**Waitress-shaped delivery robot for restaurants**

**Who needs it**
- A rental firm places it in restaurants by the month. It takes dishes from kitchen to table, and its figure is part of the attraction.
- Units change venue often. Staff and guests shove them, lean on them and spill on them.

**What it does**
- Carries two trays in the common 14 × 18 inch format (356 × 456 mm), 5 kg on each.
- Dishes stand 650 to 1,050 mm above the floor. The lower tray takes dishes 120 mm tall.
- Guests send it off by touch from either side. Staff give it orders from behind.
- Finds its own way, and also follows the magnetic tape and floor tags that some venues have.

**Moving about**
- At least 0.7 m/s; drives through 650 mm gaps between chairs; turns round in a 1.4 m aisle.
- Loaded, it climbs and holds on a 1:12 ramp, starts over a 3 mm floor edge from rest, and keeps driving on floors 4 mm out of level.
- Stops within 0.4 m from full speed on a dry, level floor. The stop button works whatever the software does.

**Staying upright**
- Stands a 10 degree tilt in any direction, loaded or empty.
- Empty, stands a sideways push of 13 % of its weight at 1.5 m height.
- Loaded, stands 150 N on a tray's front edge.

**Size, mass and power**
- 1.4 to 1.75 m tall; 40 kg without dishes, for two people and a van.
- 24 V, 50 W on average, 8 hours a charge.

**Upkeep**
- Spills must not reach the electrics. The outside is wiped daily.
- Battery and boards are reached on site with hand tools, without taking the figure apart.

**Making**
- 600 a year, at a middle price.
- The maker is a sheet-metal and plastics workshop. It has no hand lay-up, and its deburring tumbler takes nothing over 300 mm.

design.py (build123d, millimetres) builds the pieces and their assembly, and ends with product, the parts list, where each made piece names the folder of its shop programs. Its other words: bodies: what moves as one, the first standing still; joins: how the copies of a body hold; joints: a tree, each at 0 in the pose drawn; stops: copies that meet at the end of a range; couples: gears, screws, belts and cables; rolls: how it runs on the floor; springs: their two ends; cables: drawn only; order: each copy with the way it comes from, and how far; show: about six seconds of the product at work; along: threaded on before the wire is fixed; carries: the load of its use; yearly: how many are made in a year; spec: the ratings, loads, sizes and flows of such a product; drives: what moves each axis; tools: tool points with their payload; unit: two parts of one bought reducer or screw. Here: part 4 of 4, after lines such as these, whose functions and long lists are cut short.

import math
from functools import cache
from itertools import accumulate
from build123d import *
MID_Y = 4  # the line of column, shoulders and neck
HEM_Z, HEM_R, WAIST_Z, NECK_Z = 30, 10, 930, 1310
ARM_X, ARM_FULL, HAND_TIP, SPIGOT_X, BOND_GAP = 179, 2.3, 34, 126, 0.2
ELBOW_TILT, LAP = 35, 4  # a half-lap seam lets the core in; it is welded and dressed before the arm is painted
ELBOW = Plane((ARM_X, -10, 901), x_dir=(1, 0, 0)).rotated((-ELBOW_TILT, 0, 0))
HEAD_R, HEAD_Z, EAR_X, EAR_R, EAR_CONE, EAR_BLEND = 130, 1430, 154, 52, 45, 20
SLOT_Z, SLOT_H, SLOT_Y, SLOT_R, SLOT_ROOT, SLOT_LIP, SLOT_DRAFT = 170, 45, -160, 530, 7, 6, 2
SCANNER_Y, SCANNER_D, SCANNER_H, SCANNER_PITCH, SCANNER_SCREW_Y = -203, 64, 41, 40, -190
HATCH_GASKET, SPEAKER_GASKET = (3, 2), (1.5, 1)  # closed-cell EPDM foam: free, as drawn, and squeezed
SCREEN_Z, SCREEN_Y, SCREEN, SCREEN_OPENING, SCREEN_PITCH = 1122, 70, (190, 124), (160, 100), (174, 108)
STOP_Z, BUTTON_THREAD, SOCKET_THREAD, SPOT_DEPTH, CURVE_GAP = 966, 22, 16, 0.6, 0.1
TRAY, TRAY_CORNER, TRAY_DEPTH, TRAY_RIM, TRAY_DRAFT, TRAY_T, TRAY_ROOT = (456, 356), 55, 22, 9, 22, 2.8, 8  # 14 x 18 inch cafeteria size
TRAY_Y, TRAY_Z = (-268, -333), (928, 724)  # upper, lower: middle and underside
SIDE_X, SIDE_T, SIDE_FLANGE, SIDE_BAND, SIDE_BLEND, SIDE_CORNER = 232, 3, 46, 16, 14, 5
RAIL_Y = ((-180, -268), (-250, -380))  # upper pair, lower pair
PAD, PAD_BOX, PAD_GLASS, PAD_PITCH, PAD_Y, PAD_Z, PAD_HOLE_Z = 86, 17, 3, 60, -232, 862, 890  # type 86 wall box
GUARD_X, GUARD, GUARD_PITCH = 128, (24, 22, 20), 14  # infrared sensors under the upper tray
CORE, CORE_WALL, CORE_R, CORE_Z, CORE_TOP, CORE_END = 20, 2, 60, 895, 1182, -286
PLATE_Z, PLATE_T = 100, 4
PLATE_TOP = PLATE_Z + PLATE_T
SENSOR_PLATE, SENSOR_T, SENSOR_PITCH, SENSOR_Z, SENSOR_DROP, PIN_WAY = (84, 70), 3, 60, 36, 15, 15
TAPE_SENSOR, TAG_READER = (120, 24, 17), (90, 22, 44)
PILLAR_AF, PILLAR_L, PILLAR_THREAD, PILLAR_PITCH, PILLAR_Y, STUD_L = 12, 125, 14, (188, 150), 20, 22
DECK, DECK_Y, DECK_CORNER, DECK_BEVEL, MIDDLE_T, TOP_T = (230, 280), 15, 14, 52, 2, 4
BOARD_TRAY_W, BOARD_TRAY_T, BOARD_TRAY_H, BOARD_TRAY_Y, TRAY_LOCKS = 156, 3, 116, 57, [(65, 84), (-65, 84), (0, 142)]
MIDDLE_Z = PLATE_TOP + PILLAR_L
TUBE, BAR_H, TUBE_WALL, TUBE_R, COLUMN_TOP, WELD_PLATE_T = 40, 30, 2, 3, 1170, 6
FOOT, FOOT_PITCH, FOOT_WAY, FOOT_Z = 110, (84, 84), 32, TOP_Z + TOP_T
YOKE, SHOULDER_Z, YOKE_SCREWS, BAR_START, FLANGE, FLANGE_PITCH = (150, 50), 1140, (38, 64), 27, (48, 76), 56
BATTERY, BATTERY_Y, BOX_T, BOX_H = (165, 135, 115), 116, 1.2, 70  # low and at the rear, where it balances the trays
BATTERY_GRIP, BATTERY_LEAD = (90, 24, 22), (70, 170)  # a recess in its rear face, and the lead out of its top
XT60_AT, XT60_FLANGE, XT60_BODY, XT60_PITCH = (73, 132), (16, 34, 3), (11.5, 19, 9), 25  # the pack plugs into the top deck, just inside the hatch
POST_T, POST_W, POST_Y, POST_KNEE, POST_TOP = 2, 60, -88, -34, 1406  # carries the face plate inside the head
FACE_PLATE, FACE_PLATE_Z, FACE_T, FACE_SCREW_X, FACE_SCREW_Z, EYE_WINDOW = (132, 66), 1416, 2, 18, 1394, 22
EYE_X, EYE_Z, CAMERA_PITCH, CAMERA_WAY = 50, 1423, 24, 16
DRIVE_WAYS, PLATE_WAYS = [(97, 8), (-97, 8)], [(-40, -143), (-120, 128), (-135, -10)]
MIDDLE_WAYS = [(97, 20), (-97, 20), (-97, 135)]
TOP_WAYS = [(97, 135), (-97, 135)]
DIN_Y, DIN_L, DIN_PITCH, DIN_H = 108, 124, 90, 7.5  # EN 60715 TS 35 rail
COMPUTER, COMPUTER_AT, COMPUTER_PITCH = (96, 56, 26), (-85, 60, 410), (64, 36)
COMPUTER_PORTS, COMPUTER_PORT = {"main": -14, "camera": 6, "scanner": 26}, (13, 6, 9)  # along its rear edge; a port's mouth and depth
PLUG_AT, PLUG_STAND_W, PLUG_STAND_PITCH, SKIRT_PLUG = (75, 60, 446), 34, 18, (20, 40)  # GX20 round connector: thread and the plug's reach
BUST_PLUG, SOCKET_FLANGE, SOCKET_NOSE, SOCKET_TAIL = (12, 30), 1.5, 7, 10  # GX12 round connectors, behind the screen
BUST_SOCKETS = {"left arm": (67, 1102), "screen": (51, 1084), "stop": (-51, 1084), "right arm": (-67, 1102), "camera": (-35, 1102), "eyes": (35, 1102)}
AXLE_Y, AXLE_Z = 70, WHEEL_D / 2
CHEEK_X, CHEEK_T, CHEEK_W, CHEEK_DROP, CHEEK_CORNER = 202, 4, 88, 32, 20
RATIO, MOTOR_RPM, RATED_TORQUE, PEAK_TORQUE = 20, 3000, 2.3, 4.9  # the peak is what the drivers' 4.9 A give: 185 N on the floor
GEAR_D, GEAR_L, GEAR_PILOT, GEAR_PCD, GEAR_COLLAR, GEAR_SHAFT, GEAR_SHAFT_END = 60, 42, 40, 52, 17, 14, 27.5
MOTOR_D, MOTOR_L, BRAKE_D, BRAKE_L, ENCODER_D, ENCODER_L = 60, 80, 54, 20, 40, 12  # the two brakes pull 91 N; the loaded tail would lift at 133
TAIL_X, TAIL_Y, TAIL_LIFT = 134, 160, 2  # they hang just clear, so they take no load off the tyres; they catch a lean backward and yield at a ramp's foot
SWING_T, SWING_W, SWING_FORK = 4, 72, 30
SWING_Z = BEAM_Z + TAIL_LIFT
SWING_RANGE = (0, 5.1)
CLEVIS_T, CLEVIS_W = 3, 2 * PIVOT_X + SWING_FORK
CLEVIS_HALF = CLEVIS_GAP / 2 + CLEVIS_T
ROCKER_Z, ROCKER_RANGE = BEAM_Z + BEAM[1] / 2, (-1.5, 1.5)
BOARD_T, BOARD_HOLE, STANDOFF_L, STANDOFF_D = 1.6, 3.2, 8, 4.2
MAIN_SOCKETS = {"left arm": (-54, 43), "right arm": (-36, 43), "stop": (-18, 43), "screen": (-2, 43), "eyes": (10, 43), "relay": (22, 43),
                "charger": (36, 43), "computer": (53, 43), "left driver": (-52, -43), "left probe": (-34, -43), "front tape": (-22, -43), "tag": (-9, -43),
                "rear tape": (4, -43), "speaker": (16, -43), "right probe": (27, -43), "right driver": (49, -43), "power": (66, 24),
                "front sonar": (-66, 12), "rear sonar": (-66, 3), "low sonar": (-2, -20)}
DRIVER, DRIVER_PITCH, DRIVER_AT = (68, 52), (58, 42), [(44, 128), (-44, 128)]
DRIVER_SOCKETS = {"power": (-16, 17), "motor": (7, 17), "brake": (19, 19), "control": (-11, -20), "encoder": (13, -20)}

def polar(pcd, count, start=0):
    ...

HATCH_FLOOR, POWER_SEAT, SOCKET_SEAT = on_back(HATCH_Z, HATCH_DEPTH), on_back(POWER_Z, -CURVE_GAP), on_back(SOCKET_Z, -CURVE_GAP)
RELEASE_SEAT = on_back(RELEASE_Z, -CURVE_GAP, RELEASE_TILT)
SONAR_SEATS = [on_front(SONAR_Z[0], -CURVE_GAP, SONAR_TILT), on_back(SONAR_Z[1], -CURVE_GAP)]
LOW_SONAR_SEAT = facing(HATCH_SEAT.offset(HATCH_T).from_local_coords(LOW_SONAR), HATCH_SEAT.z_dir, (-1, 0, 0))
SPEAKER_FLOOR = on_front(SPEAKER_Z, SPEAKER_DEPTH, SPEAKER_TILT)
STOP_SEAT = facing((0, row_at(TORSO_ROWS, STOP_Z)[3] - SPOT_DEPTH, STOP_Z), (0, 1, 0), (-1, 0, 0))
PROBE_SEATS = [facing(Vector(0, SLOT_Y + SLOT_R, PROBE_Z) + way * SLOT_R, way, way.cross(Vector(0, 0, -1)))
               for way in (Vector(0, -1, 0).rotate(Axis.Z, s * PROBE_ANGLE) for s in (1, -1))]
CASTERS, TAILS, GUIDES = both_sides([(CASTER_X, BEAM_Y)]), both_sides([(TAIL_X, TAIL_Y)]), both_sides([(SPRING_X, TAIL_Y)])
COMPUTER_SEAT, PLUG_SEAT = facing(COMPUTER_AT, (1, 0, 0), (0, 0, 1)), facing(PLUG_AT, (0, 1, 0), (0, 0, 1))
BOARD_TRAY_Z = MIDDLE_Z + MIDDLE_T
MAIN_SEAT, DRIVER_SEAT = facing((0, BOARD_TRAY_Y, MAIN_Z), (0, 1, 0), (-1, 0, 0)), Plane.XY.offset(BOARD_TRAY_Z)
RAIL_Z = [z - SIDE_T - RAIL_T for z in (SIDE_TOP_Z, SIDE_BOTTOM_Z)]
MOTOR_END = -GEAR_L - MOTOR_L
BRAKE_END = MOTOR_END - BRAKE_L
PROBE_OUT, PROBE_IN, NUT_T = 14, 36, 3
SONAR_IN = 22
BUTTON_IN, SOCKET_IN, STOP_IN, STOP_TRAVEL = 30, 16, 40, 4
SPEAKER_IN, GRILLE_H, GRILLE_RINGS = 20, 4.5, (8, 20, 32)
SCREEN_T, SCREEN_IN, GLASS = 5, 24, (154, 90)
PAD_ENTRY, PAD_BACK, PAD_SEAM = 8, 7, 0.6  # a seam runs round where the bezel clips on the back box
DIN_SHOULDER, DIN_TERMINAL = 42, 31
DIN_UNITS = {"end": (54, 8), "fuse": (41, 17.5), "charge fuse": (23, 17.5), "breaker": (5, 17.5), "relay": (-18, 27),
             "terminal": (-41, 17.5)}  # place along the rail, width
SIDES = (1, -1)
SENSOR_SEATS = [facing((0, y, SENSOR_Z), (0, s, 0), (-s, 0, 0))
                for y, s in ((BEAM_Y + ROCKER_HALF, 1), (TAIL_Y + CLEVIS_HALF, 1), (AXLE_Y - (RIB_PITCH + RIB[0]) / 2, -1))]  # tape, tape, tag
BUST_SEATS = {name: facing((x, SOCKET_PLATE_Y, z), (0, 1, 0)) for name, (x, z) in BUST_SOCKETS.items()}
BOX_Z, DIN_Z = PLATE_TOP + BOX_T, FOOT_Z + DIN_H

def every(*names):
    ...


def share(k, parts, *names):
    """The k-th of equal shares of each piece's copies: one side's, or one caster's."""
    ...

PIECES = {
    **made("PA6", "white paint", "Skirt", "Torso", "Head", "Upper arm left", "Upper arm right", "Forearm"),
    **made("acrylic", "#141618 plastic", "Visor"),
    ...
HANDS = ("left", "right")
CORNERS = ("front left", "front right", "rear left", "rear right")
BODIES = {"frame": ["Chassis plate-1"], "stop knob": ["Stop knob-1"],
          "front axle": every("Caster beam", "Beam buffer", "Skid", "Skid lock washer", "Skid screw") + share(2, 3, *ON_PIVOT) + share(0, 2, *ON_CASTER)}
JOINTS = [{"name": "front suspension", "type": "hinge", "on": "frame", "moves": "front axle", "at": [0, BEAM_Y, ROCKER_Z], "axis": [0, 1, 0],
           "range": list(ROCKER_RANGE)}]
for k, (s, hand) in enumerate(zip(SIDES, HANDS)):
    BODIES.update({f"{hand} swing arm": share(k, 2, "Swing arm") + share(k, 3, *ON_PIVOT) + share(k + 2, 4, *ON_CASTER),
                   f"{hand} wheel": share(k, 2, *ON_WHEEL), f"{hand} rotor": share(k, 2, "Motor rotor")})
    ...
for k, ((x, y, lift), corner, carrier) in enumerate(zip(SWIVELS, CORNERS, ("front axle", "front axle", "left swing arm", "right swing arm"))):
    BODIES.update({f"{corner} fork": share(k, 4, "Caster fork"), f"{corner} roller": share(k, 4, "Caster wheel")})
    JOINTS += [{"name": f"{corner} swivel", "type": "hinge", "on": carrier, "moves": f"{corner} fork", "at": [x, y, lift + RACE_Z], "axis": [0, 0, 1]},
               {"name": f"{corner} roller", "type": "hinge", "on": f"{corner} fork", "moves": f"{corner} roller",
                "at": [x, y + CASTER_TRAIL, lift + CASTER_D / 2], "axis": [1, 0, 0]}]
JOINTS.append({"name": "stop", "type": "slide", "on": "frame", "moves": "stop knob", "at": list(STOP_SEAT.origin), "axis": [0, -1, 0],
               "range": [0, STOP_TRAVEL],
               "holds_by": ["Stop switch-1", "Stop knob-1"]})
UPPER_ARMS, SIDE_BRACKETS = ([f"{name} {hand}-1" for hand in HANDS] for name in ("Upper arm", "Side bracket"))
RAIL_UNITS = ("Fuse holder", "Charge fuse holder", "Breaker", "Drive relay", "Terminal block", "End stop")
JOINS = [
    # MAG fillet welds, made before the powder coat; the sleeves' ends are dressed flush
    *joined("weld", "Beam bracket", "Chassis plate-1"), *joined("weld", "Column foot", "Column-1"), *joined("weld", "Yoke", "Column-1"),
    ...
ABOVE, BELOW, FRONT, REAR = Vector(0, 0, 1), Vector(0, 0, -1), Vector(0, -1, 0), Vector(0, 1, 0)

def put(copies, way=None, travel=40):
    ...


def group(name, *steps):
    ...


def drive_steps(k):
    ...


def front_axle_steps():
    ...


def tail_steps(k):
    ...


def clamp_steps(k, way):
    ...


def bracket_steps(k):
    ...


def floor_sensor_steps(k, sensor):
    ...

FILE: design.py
def arm_steps(k):
    hand, out = HANDS[k], Vector(SIDES[k], 0, 0)

    def mine(*names):
        return share(k, 2, *names)

    return [group(f"{hand} shoulder", put(mine("Shoulder bar")), put(mine("Crush sleeve"), REAR, 35), put(mine("Shoulder flange"), out, 10)),
            group(f"{hand} arm", put(mine("Arm core")), put(mine("Shoulder rivet nut"), -out, 20), put(mine("Hand rivet nut"), ABOVE, 20),
                  put(mine("Forearm"), FRONT, 340), {"put": [UPPER_ARMS[k]], "path": [[round(v, 2) for v in ELBOW.z_dir * (LAP + 1)], [0, 0, 320]]},
                  put(mine("Hand grommet"), ABOVE, 15), put([f"@{hand} shoulder"], -out, 60), put(mine("Shoulder screw"), -out, 60)),
            group(f"{hand} stay", put(mine("Torso stay")), put(mine("Stay nut"), FRONT, 10)),
            put([f"@{hand} arm"], out, 280), {"put": [f"@{hand} stay"], "path": [[-SIDES[k] * 26, 0, 0], [0, 70, 0]]},
            put(mine("Stay screw"), REAR, 25), put(mine("Yoke washer"), REAR, 70), put(mine("Yoke screw"), REAR, 110)]


def side_steps(k):
    hand, out = HANDS[k], Vector(SIDES[k], 0, 0)
    return group(f"{hand} side", put([SIDE_BRACKETS[k]]), put(share(k, 2, "Tray nut"), BELOW, 10), put(share(k, 2, "Pad grommet"), out, 10),
                 put(share(k, 2, "Pad box", "Pad face"), out, 15), put(share(k, 2, "Pad screw"), -out, 12))


def panel_steps(name, seat, nut):
    return [put(name, seat.z_dir), put([nut], -seat.z_dir)]


ORDER = [
    put("Chassis plate"), *(put(name, BELOW, 40) for name in ("Beam bracket", "Pivot bracket", "Axle rib", "Drive cheek")),
    put(every("Lead grip", "Plate grommet", "Hem grommet"), ABOVE, 15),
    put("Bump stop", BELOW, 15), put("Bump stop nut", ABOVE, 15), *front_axle_steps(),
    *tail_steps(0), *tail_steps(1), put("Guide nut", ABOVE, 20),
    *(step for k, sensor in enumerate(every("Tape sensor", "Tag reader")) for step in floor_sensor_steps(k, sensor)),
    put(share(0, 2, "Pillar"), ABOVE, 10), put(share(0, 2, "Pillar screw"), BELOW, 25), *drive_steps(0), *drive_steps(1),
    put("Battery box", ABOVE, 130), put(share(1, 2, "Foam pad"), ABOVE, 40), *clamp_steps(0, ABOVE), put("Pillar stud", ABOVE, 20),
    group("middle deck", put("Middle deck"), put("Deck nut", BELOW, 10), put("Deck grommet", ABOVE, 10)), put(["@middle deck"], ABOVE, 20),
    # the boards are plugged to the frame's leads while the frame stands open
    group("boards", put("Board tray"), put(every("Board standoff")[:4], FRONT, 12), put(every("Board standoff")[4:], BELOW, 12), put("Main board", REAR, 10),
          put(every("Board screw")[:4], REAR, 12), put("Driver board", ABOVE, 10), put(every("Board screw")[4:], ABOVE, 12)),
    put(["@boards"], ABOVE, 20), put("Deck screw", ABOVE, 12), put(share(1, 2, "Pillar"), ABOVE, 20),
    put("Top deck", ABOVE, 10), put(share(1, 2, "Pillar screw"), ABOVE, 25), put("Top grommet", ABOVE, 15), put("Battery socket", ABOVE, 15),
    put("Battery socket screw", ABOVE, 15), put("DIN rail", ABOVE, 10),
    put("DIN rail screw", ABOVE, 15),
    *(put(name, ABOVE, 80) for name in RAIL_UNITS),
    # the loom is threaded through the column on the bench, and ends in the sockets at its top
    group("column", put("Column"), put("Waist plate", ABOVE, 260), put("Column foot", BELOW, 10), put("Socket plate", REAR, 30), put("Yoke", FRONT, 10),
          put("Foot grommet", BELOW, 15), put("Column cap", ABOVE, 20), put("Bust socket", REAR, 20), put("Bust socket nut", FRONT, 15)),
    put(["@column"], ABOVE, 90), put("Foot screw", ABOVE, 25), put("Foot nut", BELOW, 15),
    group("computer", put("Computer stand"), put("Computer", COMPUTER_SEAT.z_dir, 10), put("Computer screw", -COMPUTER_SEAT.z_dir, 15)),
    group("skirt socket", put("Plug stand"), put("Skirt socket", REAR, 20), put("Skirt socket nut", FRONT, 15)),
    put(["@computer"], ABOVE, 60), put(["@skirt socket"], ABOVE, 20), put("Stand screw", ABOVE, 15),
    group("face", put("Face plate"), put("Eye standoff", FRONT, 12), put("Eye board", REAR, 10), put("Eye screw", REAR, 12), put("Camera", FRONT, 10),
          put("Camera screw", REAR, 12)),
    group("post", put("Head post"), put(every("Post nut")[:4], ABOVE, 10), put(every("Post nut")[4:], REAR, 10)),
    group("skull", put("Head"), {"put": ["Neck bush-1"], "path": [[0, 0, 100], [0, -200, 0]]}),
    group("bust", put("Torso"), put("Screen insert", REAR, 20), put(every("Stop switch", "Stop knob"), REAR, 50),
          {"put": ["Button nut-2"], "path": [[0, -45, 0], [0, -20, 0], [0, 0, -70]]}, put(["@skull"], ABOVE, 10),
          {"put": ["@post"], "path": [[0, 0, 62], [0, -200, 0]]},
          put("Neck screw", BELOW, 400), put(["@face"], FRONT, 70), put("Face screw", FRONT, 50), put("Visor tape", FRONT, 60), put("Visor", FRONT, 60)),
    group("skirt", put("Skirt"), put("Speaker insert", SPEAKER_FLOOR.z_dir, 15), put("Speaker gasket", SPEAKER_FLOOR.z_dir, 15),
          put("Speaker", SPEAKER_FLOOR.z_dir, 35), put("Speaker screw", SPEAKER_FLOOR.z_dir, 15),
          put("Hatch insert", HATCH_FLOOR.z_dir, 25), put("Hatch gasket", HATCH_FLOOR.z_dir, 25),
          *(step for k, seat in enumerate(SONAR_SEATS) for step in panel_steps([f"Ultrasonic sensor-{k + 1}"], seat, f"Ultrasonic sensor nut-{k + 1}")),
          put("Laser scanner", FRONT, 90), put("Scanner screw", BELOW, 20),
          *(step for k, seat in enumerate(PROBE_SEATS)
            for step in (put(share(k, 2, "Obstacle sensor"), seat.z_dir, 140), put([f"Obstacle sensor nut-{k + 1}"], seat.z_dir, 110),
                                                                    put([f"Obstacle sensor nut-{k + 3}"], -seat.z_dir, 40))),
          *panel_steps("Power button", POWER_SEAT, "Button nut-1"), *panel_steps("Release button", RELEASE_SEAT, "Button nut-3"),
          *panel_steps("Charge socket", SOCKET_SEAT, "Socket nut-1"),
          *(step for k in range(4) for step in bracket_steps(k)), put("Hem washer", BELOW, 10), put("Hem screw", BELOW, 20)),
    # the skirt is hung on the column from above, and the bust is lowered on its bushes
    put(["@skirt"], ABOVE, 1200), put("Waist bush", ABOVE, 15), put("Waist screw", ABOVE, 25), put("Hem pin", BELOW, 110), put("Skirt screw", BELOW, 120),
    put(["@bust"], ABOVE, 260), *arm_steps(0), *arm_steps(1),
    # the leads of head, arms, stop switch and screen are plugged through the screen's opening
    put("Bust plug", REAR, 80), put(every("Screen", "Screen glass"), REAR, 50), put("Screen screw", REAR, 25),
    put("Rail spacer", ABOVE, 20), put(share(0, 2, "Cross rail"), ABOVE, 10), put("Hand screw", ABOVE), put("Guard sensor", BELOW, 50),
    put("Guard screw", ABOVE, 15),
    # the side brackets and the lower tray are built on the bench, and slid over the upper rails
    side_steps(0), side_steps(1),
    group("carrier", put(["@left side"]), put(share(1, 2, "Cross rail"), BELOW, 10), put(["@right side"], ABOVE, 10), put(share(1, 2, "Rail screw"), ABOVE, 12),
          put(share(1, 2, "Tray spacer", "Tray buffer"), ABOVE, 10), {"put": ["Tray-2"], "path": [[0, 0, 3], [0, -400, 0]]},
          put(share(1, 2, "Tray screw"), ABOVE, 40)),
    {"put": ["@carrier"], "path": [[0, 0, 4], [0, -220, 0]]}, put(share(0, 2, "Rail screw"), ABOVE, 12),
    put(share(0, 2, "Tray spacer", "Tray buffer"), ABOVE, 10), put(["Tray-1"], ABOVE, 40), put(share(0, 2, "Tray screw"), ABOVE),
    # the skirt's leads are plugged through the hatch; the battery goes in last and is plugged to the deck above it
    put("Skirt plug", REAR, 110), put("Battery", REAR, 190), *clamp_steps(1, REAR),
    group("hatch", put("Hatch"), put("Drip roof", -HATCH_FLOOR.z_dir, 10),
          *panel_steps(["Ultrasonic sensor-3"], LOW_SONAR_SEAT, "Ultrasonic sensor nut-3")), put(["@hatch"], HATCH_FLOOR.z_dir, 170), put("Hatch screw", HATCH_FLOOR.z_dir, 25),
]

# ---------------------------------------------------------------- harness
MAIN_FACE, DRIVER_TOP, TERMINAL_Z = MAIN_SEAT.offset(STANDOFF_L + BOARD_T), BOARD_TRAY_Z + STANDOFF_L + BOARD_T, DIN_Z + DIN_SHOULDER
PASS_X, PLUG_RUN, SKIRT_RUN = BOARD_TRAY_W / 2 + 5, 30, (135, 118)  # round the board tray's back, out of its sockets, and round the decks to the hatch
RED, BLACK, GREY = "red rubber", "black rubber", "grey rubber"


def lead(d, finish, *corners):
    """A cable along straight runs, bent at 3.5 diameters round each corner."""
    corners = [Vector(p) for p in corners]
    ways = [(b - a).normalized() for a, b in zip(corners, corners[1:])]
    marks = [(corners[0], ways[0])]
    for p, a, b in zip(corners[1:], ways, ways[1:]):
        back = 3.5 * d * math.tan(math.radians(a.get_angle(b)) / 2)
        marks += [(p - a * back, a), (p + b * back, b)]
    marks.append((corners[-1], ways[-1]))
    marks = [mark for mark, after in zip(marks, marks[1:]) if (after[0] - mark[0]).dot(mark[1]) > 0.5] + marks[-1:]
    return {"d": d, "finish": finish, "through": [["frame", [round(v, 2) for v in p], [round(v, 4) for v in way]] for p, way in marks]}


def rise(place, *heights):
    return [(*place, z) for z in heights]


def beside(place, x, y=0):
    return place[0] + x, place[1] + y


def to_main(socket, run=PLUG_RUN, x=0, y=0):
    """Into a socket of the main board, from the hatch's side."""
    return [tuple(MAIN_FACE.from_local_coords((*beside(MAIN_SOCKETS[socket], x, y), out))) for out in (run, 0)]


def round_the_tray(socket, side, z):
    """From in front of the board tray, past its left (1) or right (-1) edge."""
    plug = to_main(socket)
    return [(side * PASS_X, BOARD_TRAY_Y - 20, z), (side * PASS_X, plug[0][1], z), *plug]


def from_the_side(socket, side, z):
    """From the skirt's side, across the hatch to the main board."""
    x, y = SKIRT_RUN
    plug = to_main(socket, y - MAIN_FACE.origin.Y - 20)
    return [(side * x, y, z), (plug[0][0], y, z), *plug]


def round_the_decks(socket, side, z):
    """From the skirt's front, along its side to the hatch."""
    return [(side * SKIRT_RUN[0], FRONT_Y + 20, z), *from_the_side(socket, side, z)]


def to_computer(port, run=PLUG_RUN):
    """Into a port of the computer, from the hatch's side."""
    return [tuple(COMPUTER_SEAT.from_local_coords((COMPUTER_PORTS[port], -COMPUTER[1] / 2 - out, COMPUTER[2] / 2))) for out in (run, -COMPUTER_PORT[2])]


def round_to_computer(port, x, z):
    """Up past the top deck's right edge, and in to a port."""
    plug = to_computer(port)
    return [*rise((-x, plug[0][1]), z, plug[0][2]), *plug]


def to_driver(k, socket, z):
    return rise(beside(DRIVER_AT[k], *DRIVER_SOCKETS[socket]), z, DRIVER_TOP)


def shifted(points, x):
    return [(p[0] + x, *p[1:]) for p in points]


def terminal(name, end, z, x=0):
    """Down into a rail unit's front (-1) or rear (1) terminal."""
    return rise((DIN_UNITS[name][0] + x, DIN_Y + end * DIN_TERMINAL), z, TERMINAL_Z)


def out_of(plane, *depths):
    return [tuple(plane.from_local_coords((0, 0, -depth))) for depth in depths]


def column_lead(name):
    """One of the loom's six leads: from the main board or the computer up the column, over the yoke, and down into the back of its socket."""
    k = list(BUST_SOCKETS).index(name)
    (x, y), low, top = polar(13, 6)[k], 290 + 5 * k, COLUMN_TOP + 20
    tail = out_of(BUST_SEATS[name], SOCKET_TAIL + 20, SOCKET_TAIL)
    past_deck = DECK[0] / 2 + 8
    source = [(-past_deck, MID_Y + y, low), *round_to_computer(name, past_deck, low)] if name == "camera" else round_the_tray(name, math.copysign(1, x), low)
    return lead(4, GREY, *source[::-1], *rise((x, MID_Y + y), low, top), (*tail[0][:2], top), *tail)


def from_bust_plug(name, z):
    """Out of a plug behind the screen, and up or down."""
    run = out_of(BUST_SEATS[name], -BUST_PLUG[1], -BUST_PLUG[1] - 15)
    return [*run, (*run[1][:2], z)]


def from_skirt_socket(pole, side):
    """From a pole of the skirt's socket, round the outer (1) or inner (-1) edge of its stand."""
    run = [tuple(PLUG_SEAT.from_local_coords((*polar(9, 6, 30)[pole], -depth))) for depth in (SOCKET_TAIL, SOCKET_TAIL + 12)]
    return [*run, (PLUG_AT[0] + side * (PLUG_STAND_W / 2 + 10), *run[1][1:])]

def drive_leads(k):
    s, plate_way, deck_way = SIDES[k], DRIVE_WAYS[k], MIDDLE_WAYS[k]
    outside = PILLAR_PITCH[0] / 2 + 14
    units = [("motor", 5, -GEAR_L - MOTOR_L + 12, MOTOR_D, (4, 0), 290), ("brake", 3.5, MOTOR_END - BRAKE_L / 2, BRAKE_D, (-3, 4), 280),
             ("encoder", 4, BRAKE_END - ENCODER_L / 2, ENCODER_D, (-3, -4), 272)]
    return [lead(d, BLACK, (s * (CHEEK_X + along), AXLE_Y - across / 2, AXLE_Z), (s * (CHEEK_X + along), plate_way[1] + y, AXLE_Z),
                 *rise(beside(plate_way, s * x, y), PLATE_Z - 18, PLATE_TOP + 30), *rise(beside(deck_way, s * x, y), MIDDLE_Z - 35, z),
                 (s * outside, deck_way[1] + 45, z), (s * outside, DRIVER_AT[k][1] + DRIVER_SOCKETS[socket][1] + 6, z), *to_driver(k, socket, z))
            for socket, d, along, across, (x, y), z in units]


def arm_leads(k):
    """Over the shoulder to a fork, down both sides of the core, and out through the hand to the pad and to the guard sensor."""
    s, hand = SIDES[k], HANDS[k]
    x, top = s * ARM_X, CORE_TOP + 16
    fork, guard = (x, MID_Y - 24, SHOULDER_Z - 40), (s * GUARD_X, RAIL_Y[0][1] + GUARD[1] / 2, RAIL_Z[0] - GUARD[2] / 2)

    def to_hand(way):
        side = s * (ARM_X + way * (CORE / 2 + 4))
        return [fork, (x, fork[1], fork[2] - 15), (side, MID_Y - 12, SHOULDER_Z - 110), (side, MID_Y, CORE_Z + 36), (side, MID_Y - 36, CORE_Z),
                (side, PAD_Y + 60, PAD_HOLE_Z), (side, PAD_Y, PAD_HOLE_Z)]

    return [lead(4, GREY, *from_bust_plug(f"{hand} arm", top), (x - s * 30, MID_Y - 12, top), (x, fork[1], top - 14), fork),
            lead(3, GREY, *to_hand(1), (s * (SIDE_X + PAD_ENTRY), PAD_Y, PAD_HOLE_Z)),
            lead(3, GREY, *to_hand(-1), (s * (GUARD_X + 16), PAD_Y, PAD_HOLE_Z), (guard[0], PAD_Y - 6, guard[2]), guard)]


def battery_leads(offset, finish, name, z, x=0):
    """The pack's own lead up to the socket, and the frame's from there to a rail unit."""
    place = beside(XT60_AT, 0, offset)
    return [lead(4, finish, *rise(beside(BATTERY_LEAD, -offset), BOX_Z + BATTERY[2], 295), *rise(place, 320, FOOT_Z - XT60_BODY[2])),
            lead(4, finish, *rise(place, FOOT_Z + XT60_BODY[2], z), *terminal(name, 1, z, x))]


def from_the_floor(socket, way, offset, low, z):
    """Up through a way in the plate and the middle deck's rear way, and in over the driver boards."""
    plug = to_main(socket, PLUG_RUN - 8)
    return [*rise(way, low, 140), *rise(beside(MIDDLE_WAYS[2], 0, offset), 190, z), (*plug[0][:2], z), *plug]


def down_a_way(k, x, y, z, low=325):
    """Down through the top deck's left (0) or right (1) way."""
    return rise(beside(TOP_WAYS[k], x, y), z, low)


FRONT_Y = DECK_Y - DECK[1] / 2 - 14  # the run in front of the decks
EYE_BACK, EYE_SOCKET = POST_Y - FACE_T + STANDOFF_L + BOARD_T, 8
REAR_TAPE = (-TAPE_SENSOR[0] / 2, SENSOR_SEATS[1].offset(SENSOR_T + TAPE_SENSOR[2] / 2).origin.Y, SENSOR_Z)
TAPE_TOP, TAG_TOP = SENSOR_Z + TAPE_SENSOR[1] / 2, SENSOR_Z + TAG_READER[1] / 2
TAIL_PASS_X, TAIL_PASS_Z, TAIL_WAY = -CLEVIS_W / 2 - 11, PLATE_Z - 14, beside(PLATE_WAYS[1], 0, -4)  # over the swing arm, between its pivot and its spring
SKIRT_FORK, DRIP_LOOP_Z = (110, 100, 590), PLUG_AT[2] - 8  # the skirt's loom hangs lowest outside the decks
# Rails: 24 V 20 Ah pack > XT60 socket > 15 A fuse > 13 A breaker, and from there
#   24 V drive, 9.8 A peak: drive relay > both driver boards' bridges; the main board reads this rail back, and so finds a welded contact
#   24 V logic, 2 A: skirt plug > power button > main board, which makes 12 V 2 A, 5 V 1 A and 3.3 V 0.3 A
#   24 V stop, 0.6 A: main board > the stop switch's closed contact > the relay's coil and, behind a diode, both brakes; no motor can feed it,
#     so the stop cuts the drives and closes the brakes whatever the controller does
#   24 V release, 0.5 A: skirt plug > release button > main board's fuse and diode > both brakes, while it is held, even with the power off or the stop pressed;
#     the controller parks the robot with a tenth of the pack left for this
#   charge, 29.2 V 5 A: socket > skirt plug > 6 A fuse > the 15 A fuse > pack; the charger's third pole tells the main board to hold the drive relay open
# Each driver board: H-bridge, 4.9 A peak > motor lead; control lead > brake lead, 0.25 A; encoder lead > control lead > the main board's counters;
#   motor current and the bridge's fault flag > control lead > the controller, which stops both wheels when either is held back
# Main board: RS-485 and 12 V > tape sensors, tag reader, screen; protected inputs and 12 V > obstacle and ultrasonic sensors, and through the arm leads
#   pads and guard sensors; stop input > stop lead; 12 V gate driver > relay and brake switches; amplifier > speaker; eye switch > eye boards;
#   serial and 12 V > computer, whose USB ports take scanner and camera
# The front ultrasonic sensor suppresses echoes under 0.43 m, the lower tray's among them, and switches at 1.2 m; ramps and reversing are run at 0.4 m/s
# The hatch's ultrasonic sensor switches at 0.55 m, short of the floor; its lead has 0.3 m of slack, left undrawn, so that the hatch can be laid aside
#   and unplugged from the main board
# The skirt comes off at the hatch: its round plug, the scanner's USB plug, and its sensors' and speaker's plugs on the main board
# The bust comes off behind the screen, at six round plugs: eyes 2 poles, stop 4, camera 5, each arm 6, screen 7
# Two plugs fit the same socket only if their pins are the same
# Leads of several cores are drawn as one cable, without their ties and the plugs on boards and computer
CABLES = [
    *battery_leads(4, RED, "fuse", 425), *battery_leads(-4, BLACK, "terminal", 432, 4),
    lead(4, RED, *terminal("fuse", -1, 440, 4)[::-1], *terminal("breaker", 1, 440)),
    lead(2.5, RED, *terminal("charge fuse", -1, 425, -4)[::-1], *terminal("fuse", -1, 425, -2)),
    lead(4, RED, *terminal("breaker", -1, 440, -4)[::-1], *terminal("relay", 1, 440, 6)),
    *(lead(3, RED, *terminal("relay", -1, 464, 8 * s)[::-1], *down_a_way(k, -3 * s, 4, 464, 322), *shifted(to_driver(k, "power", 300), -2))
      for k, s in enumerate(SIDES)),
    *(lead(3, BLACK, *terminal("terminal", -1, 460, 5 * s)[::-1], *down_a_way(k, 3 * s, 4, 460, 328), *shifted(to_driver(k, "power", 306), 2))
      for k, s in enumerate(SIDES)),
    lead(2.5, BLACK, *terminal("terminal", -1, 455)[::-1], *down_a_way(1, 5, -1, 455, 332), *to_main("power", 32, -1.5, -1.5)),
    lead(3.5, GREY, *terminal("relay", 1, 456, -6)[::-1], *down_a_way(1, 0, -2, 450, 315), *to_main("relay")),
    # from the skirt's socket: the buttons' supply and the charge pair; then the two buttons' returns and the charger's third pole
    *(lead(2.5, finish, *(run := from_skirt_socket(pole, -1)), *terminal(name, end, run[0][2], x))
      for pole, finish, name, end, x in ((3, RED, "breaker", -1, 4), (4, RED, "charge fuse", 1, 0), (5, BLACK, "terminal", 1, -4))),
    *(lead(2.5, finish, *from_skirt_socket(pole, 1), *down_a_way(0, x, -3, 395, 338), (PASS_X + x, DIN_Y + 4, 338), *plug)
      for pole, finish, x, plug in ((0, RED, 4, to_main("power", 40, -1.5, 1.5)), (1, RED, 0, to_main("power", 36, 1.5, 1.5)),
                                    (2, GREY, -4, to_main("charger")))),
    # the skirt's own loom
    lead(7, BLACK, *(run := out_of(PLUG_SEAT, -SKIRT_PLUG[1], -SKIRT_PLUG[1] - 25)), (SKIRT_RUN[0], run[1][1], DRIP_LOOP_Z), SKIRT_FORK),
    *(lead(4, BLACK, SKIRT_FORK, Vector(SKIRT_FORK) + (-4, -4, 22), *out_of(seat, depth + 25, depth))
      for seat, depth in ((SOCKET_SEAT, SOCKET_IN), (POWER_SEAT, BUTTON_IN), (RELEASE_SEAT, BUTTON_IN))),
    *(lead(4, GREY, *(bend := out_of(seat, PROBE_IN, PROBE_IN + 20)), (*bend[1][:2], 250), *round_the_decks(f"{hand} probe", s, 298))
      for seat, s, hand in zip(PROBE_SEATS, SIDES, HANDS)),
    lead(3, GREY, *out_of(SONAR_SEATS[0], SONAR_IN, SONAR_IN + 20), (SKIRT_RUN[0], FRONT_Y + 20, 520), *round_the_decks("front sonar", 1, 312)),
    lead(3, GREY, *out_of(SONAR_SEATS[1], SONAR_IN, SONAR_IN + 20), (SKIRT_RUN[0] + 10, DIN_Y - 10, 530), *from_the_side("rear sonar", 1, 305)),
    lead(3, GREY, *out_of(LOW_SONAR_SEAT, SONAR_IN, SONAR_IN + 20), *to_main("low sonar")),
    lead(4, BLACK, *rise((0, SCANNER_Y), SLOT_Z, 135), (-60, FRONT_Y, 135), (-60, FRONT_Y, 330), (-SKIRT_RUN[0], FRONT_Y + 20, 380),
         *round_to_computer("scanner", SKIRT_RUN[0], 380)),
    lead(3, BLACK, *out_of(SPEAKER_FLOOR.offset(SPEAKER_GASKET[1]), SPEAKER_IN, SPEAKER_IN + 22), (-SKIRT_RUN[0], FRONT_Y + 20, 520),
         *round_the_decks("speaker", -1, 290)),
    # the base
    *(lead(4, GREY, *(plug := to_main(f"{hand} driver", 16))[::-1], (*plug[0][:2], 284), *to_driver(k, "control", 284)) for k, hand in enumerate(HANDS)),
    *drive_leads(0), *drive_leads(1),
    lead(4, GREY, *rise(beside(PLATE_WAYS[0], 0, -5), TAPE_TOP, 125), (PLATE_WAYS[0][0], FRONT_Y + 4, 160), (PLATE_WAYS[0][0], FRONT_Y + 4, 265),
         *round_the_tray("front tape", 1, 265)),
    lead(4, GREY, REAR_TAPE, (TAIL_PASS_X, *REAR_TAPE[1:]), (TAIL_PASS_X, TAIL_Y + CLEVIS_HALF, TAIL_PASS_Z), (TAIL_PASS_X, TAIL_WAY[1], TAIL_PASS_Z),
         *from_the_floor("rear tape", TAIL_WAY, 3, TAIL_PASS_Z, 312)),
    lead(4, GREY, *rise((-30, PLATE_WAYS[2][1]), TAG_TOP, 78), *from_the_floor("tag", PLATE_WAYS[2], -3, 78, 306)),
    lead(5, GREY, *to_main("computer", 50)[::-1], *round_to_computer("main", SKIRT_RUN[0] - 6, to_main("computer")[0][2])),
    # the column, and the bust's own leads
    *map(column_lead, BUST_SOCKETS),
    lead(4, BLACK, *from_bust_plug("camera", CORE_TOP + 16), *rise((-4, MID_Y), NECK_Z - 60, HEAD_Z), (0, POST_Y - FACE_T, HEAD_Z)),
    lead(4, GREY, *from_bust_plug("eyes", CORE_TOP + 16), *rise((4, MID_Y), NECK_Z - 60, EYE_Z), (EYE_X + EYE_SOCKET, EYE_BACK + 35, EYE_Z),
         (EYE_X + EYE_SOCKET, EYE_BACK, EYE_Z)),
    lead(3, GREY, *[(x, EYE_BACK + y, EYE_Z) for x,
                    y in ((EYE_X - EYE_SOCKET, 0), (EYE_X - EYE_SOCKET, 22), (EYE_SOCKET - EYE_X, 22), (EYE_SOCKET - EYE_X, 0))]),
    lead(4, GREY, *from_bust_plug("screen", STOP_Z + 40), *rise((15, MID_Y + 27), STOP_Z + 40, SCREEN_Z - 25), (15, SCREEN_Y - SCREEN_IN, SCREEN_Z - 25)),
    lead(4, GREY, *from_bust_plug("stop", STOP_Z + 75), (0, MID_Y + 24, STOP_Z + 40), *out_of(STOP_SEAT, STOP_SEAT.origin.Y - MID_Y - 24, STOP_IN)),
    *arm_leads(0), *arm_leads(1),
]

PAYLOAD_KG = 5  # on each tray
product = {
    "name": "Restaurant waitress robot with two trays",
    "yearly": 600,
    "pieces": PIECES,
    "bodies": BODIES,
    "joins": JOINS,
    "joints": JOINTS,
    "stops": [{"joint": f"{hand} suspension", "at": at, "between": pair} for k, hand in enumerate(HANDS)
              for at, pair in zip(SWING_RANGE, (share(k, 2, "Swing arm", "Rebound buffer"), share(k + 2, 4, "Nut plate") + share(k, 2, "Bump stop")))]
    + [{"joint": "front suspension", "at": at, "between": [buffer, "Chassis plate-1"]} for at, buffer in zip(ROCKER_RANGE, every("Beam buffer"))]
    + [{"joint": "stop", "at": at, "between": ["Stop knob-1", "Stop switch-1"]} for at in (0, STOP_TRAVEL)],
    "couples": [{"follows": f"{hand} rotor", "drive": f"{hand} wheel", "ratio": RATIO, "between": share(k, 2, "Motor rotor", "Gearhead output"), "unit": True}
                for k, hand in enumerate(HANDS)],
    "springs": [{"copy": f"Spring-{k + 1}", "from": [f"{hand} swing arm", [*GUIDES[k], SWING_Z + SWING_T]], "to": ["frame", [*GUIDES[k], PLATE_Z]]}
                for k, hand in enumerate(HANDS)],
    "drives": [{"joint": f"{hand} wheel", "by": share(k, 2, "Motor stator", "Motor rotor"), "rated": RATED_TORQUE, "peak": PEAK_TORQUE,
                "speed": 6 * MOTOR_RPM / RATIO, "brake": True}
               for k, hand in enumerate(HANDS)],
    "rolls": {"along": [0, -1, 0],
              "wheels": [pair for k, hand in enumerate(HANDS)
                         for pair in ([f"{hand} wheel", f"Tyre-{k + 1}"], [f"front {hand} roller", f"Caster wheel-{k + 1}"])]},
    "tools": [{"on": tray, "at": [0, y, z + TRAY_T], "payload_kg": PAYLOAD_KG} for tray, y, z in zip(every("Tray"), TRAY_Y, TRAY_Z)],
    "carries": [{"on": [tray], "newtons": 10 * PAYLOAD_KG} for tray in every("Tray")],
    "cables": CABLES,
    "order": ORDER,
    "show": [{"light": True, "seconds": 0.4}, {"move": {"roll": 800}, "seconds": 2.4},
             *({"move": {f"{hand} suspension": angle for hand in HANDS}, "seconds": 0.3} for angle in (4, 0)),
             {"move": {f"{corner} swivel": 180 for corner in CORNERS}, "seconds": 0.8}, {"move": {"roll": 200}, "seconds": 1.8}],
    "spec": {"size": [None, None, HEAD_Z + HEAD_R], "grams": 40000, "volts": 24, "watts": 50,
             "run_hours": 8},
}
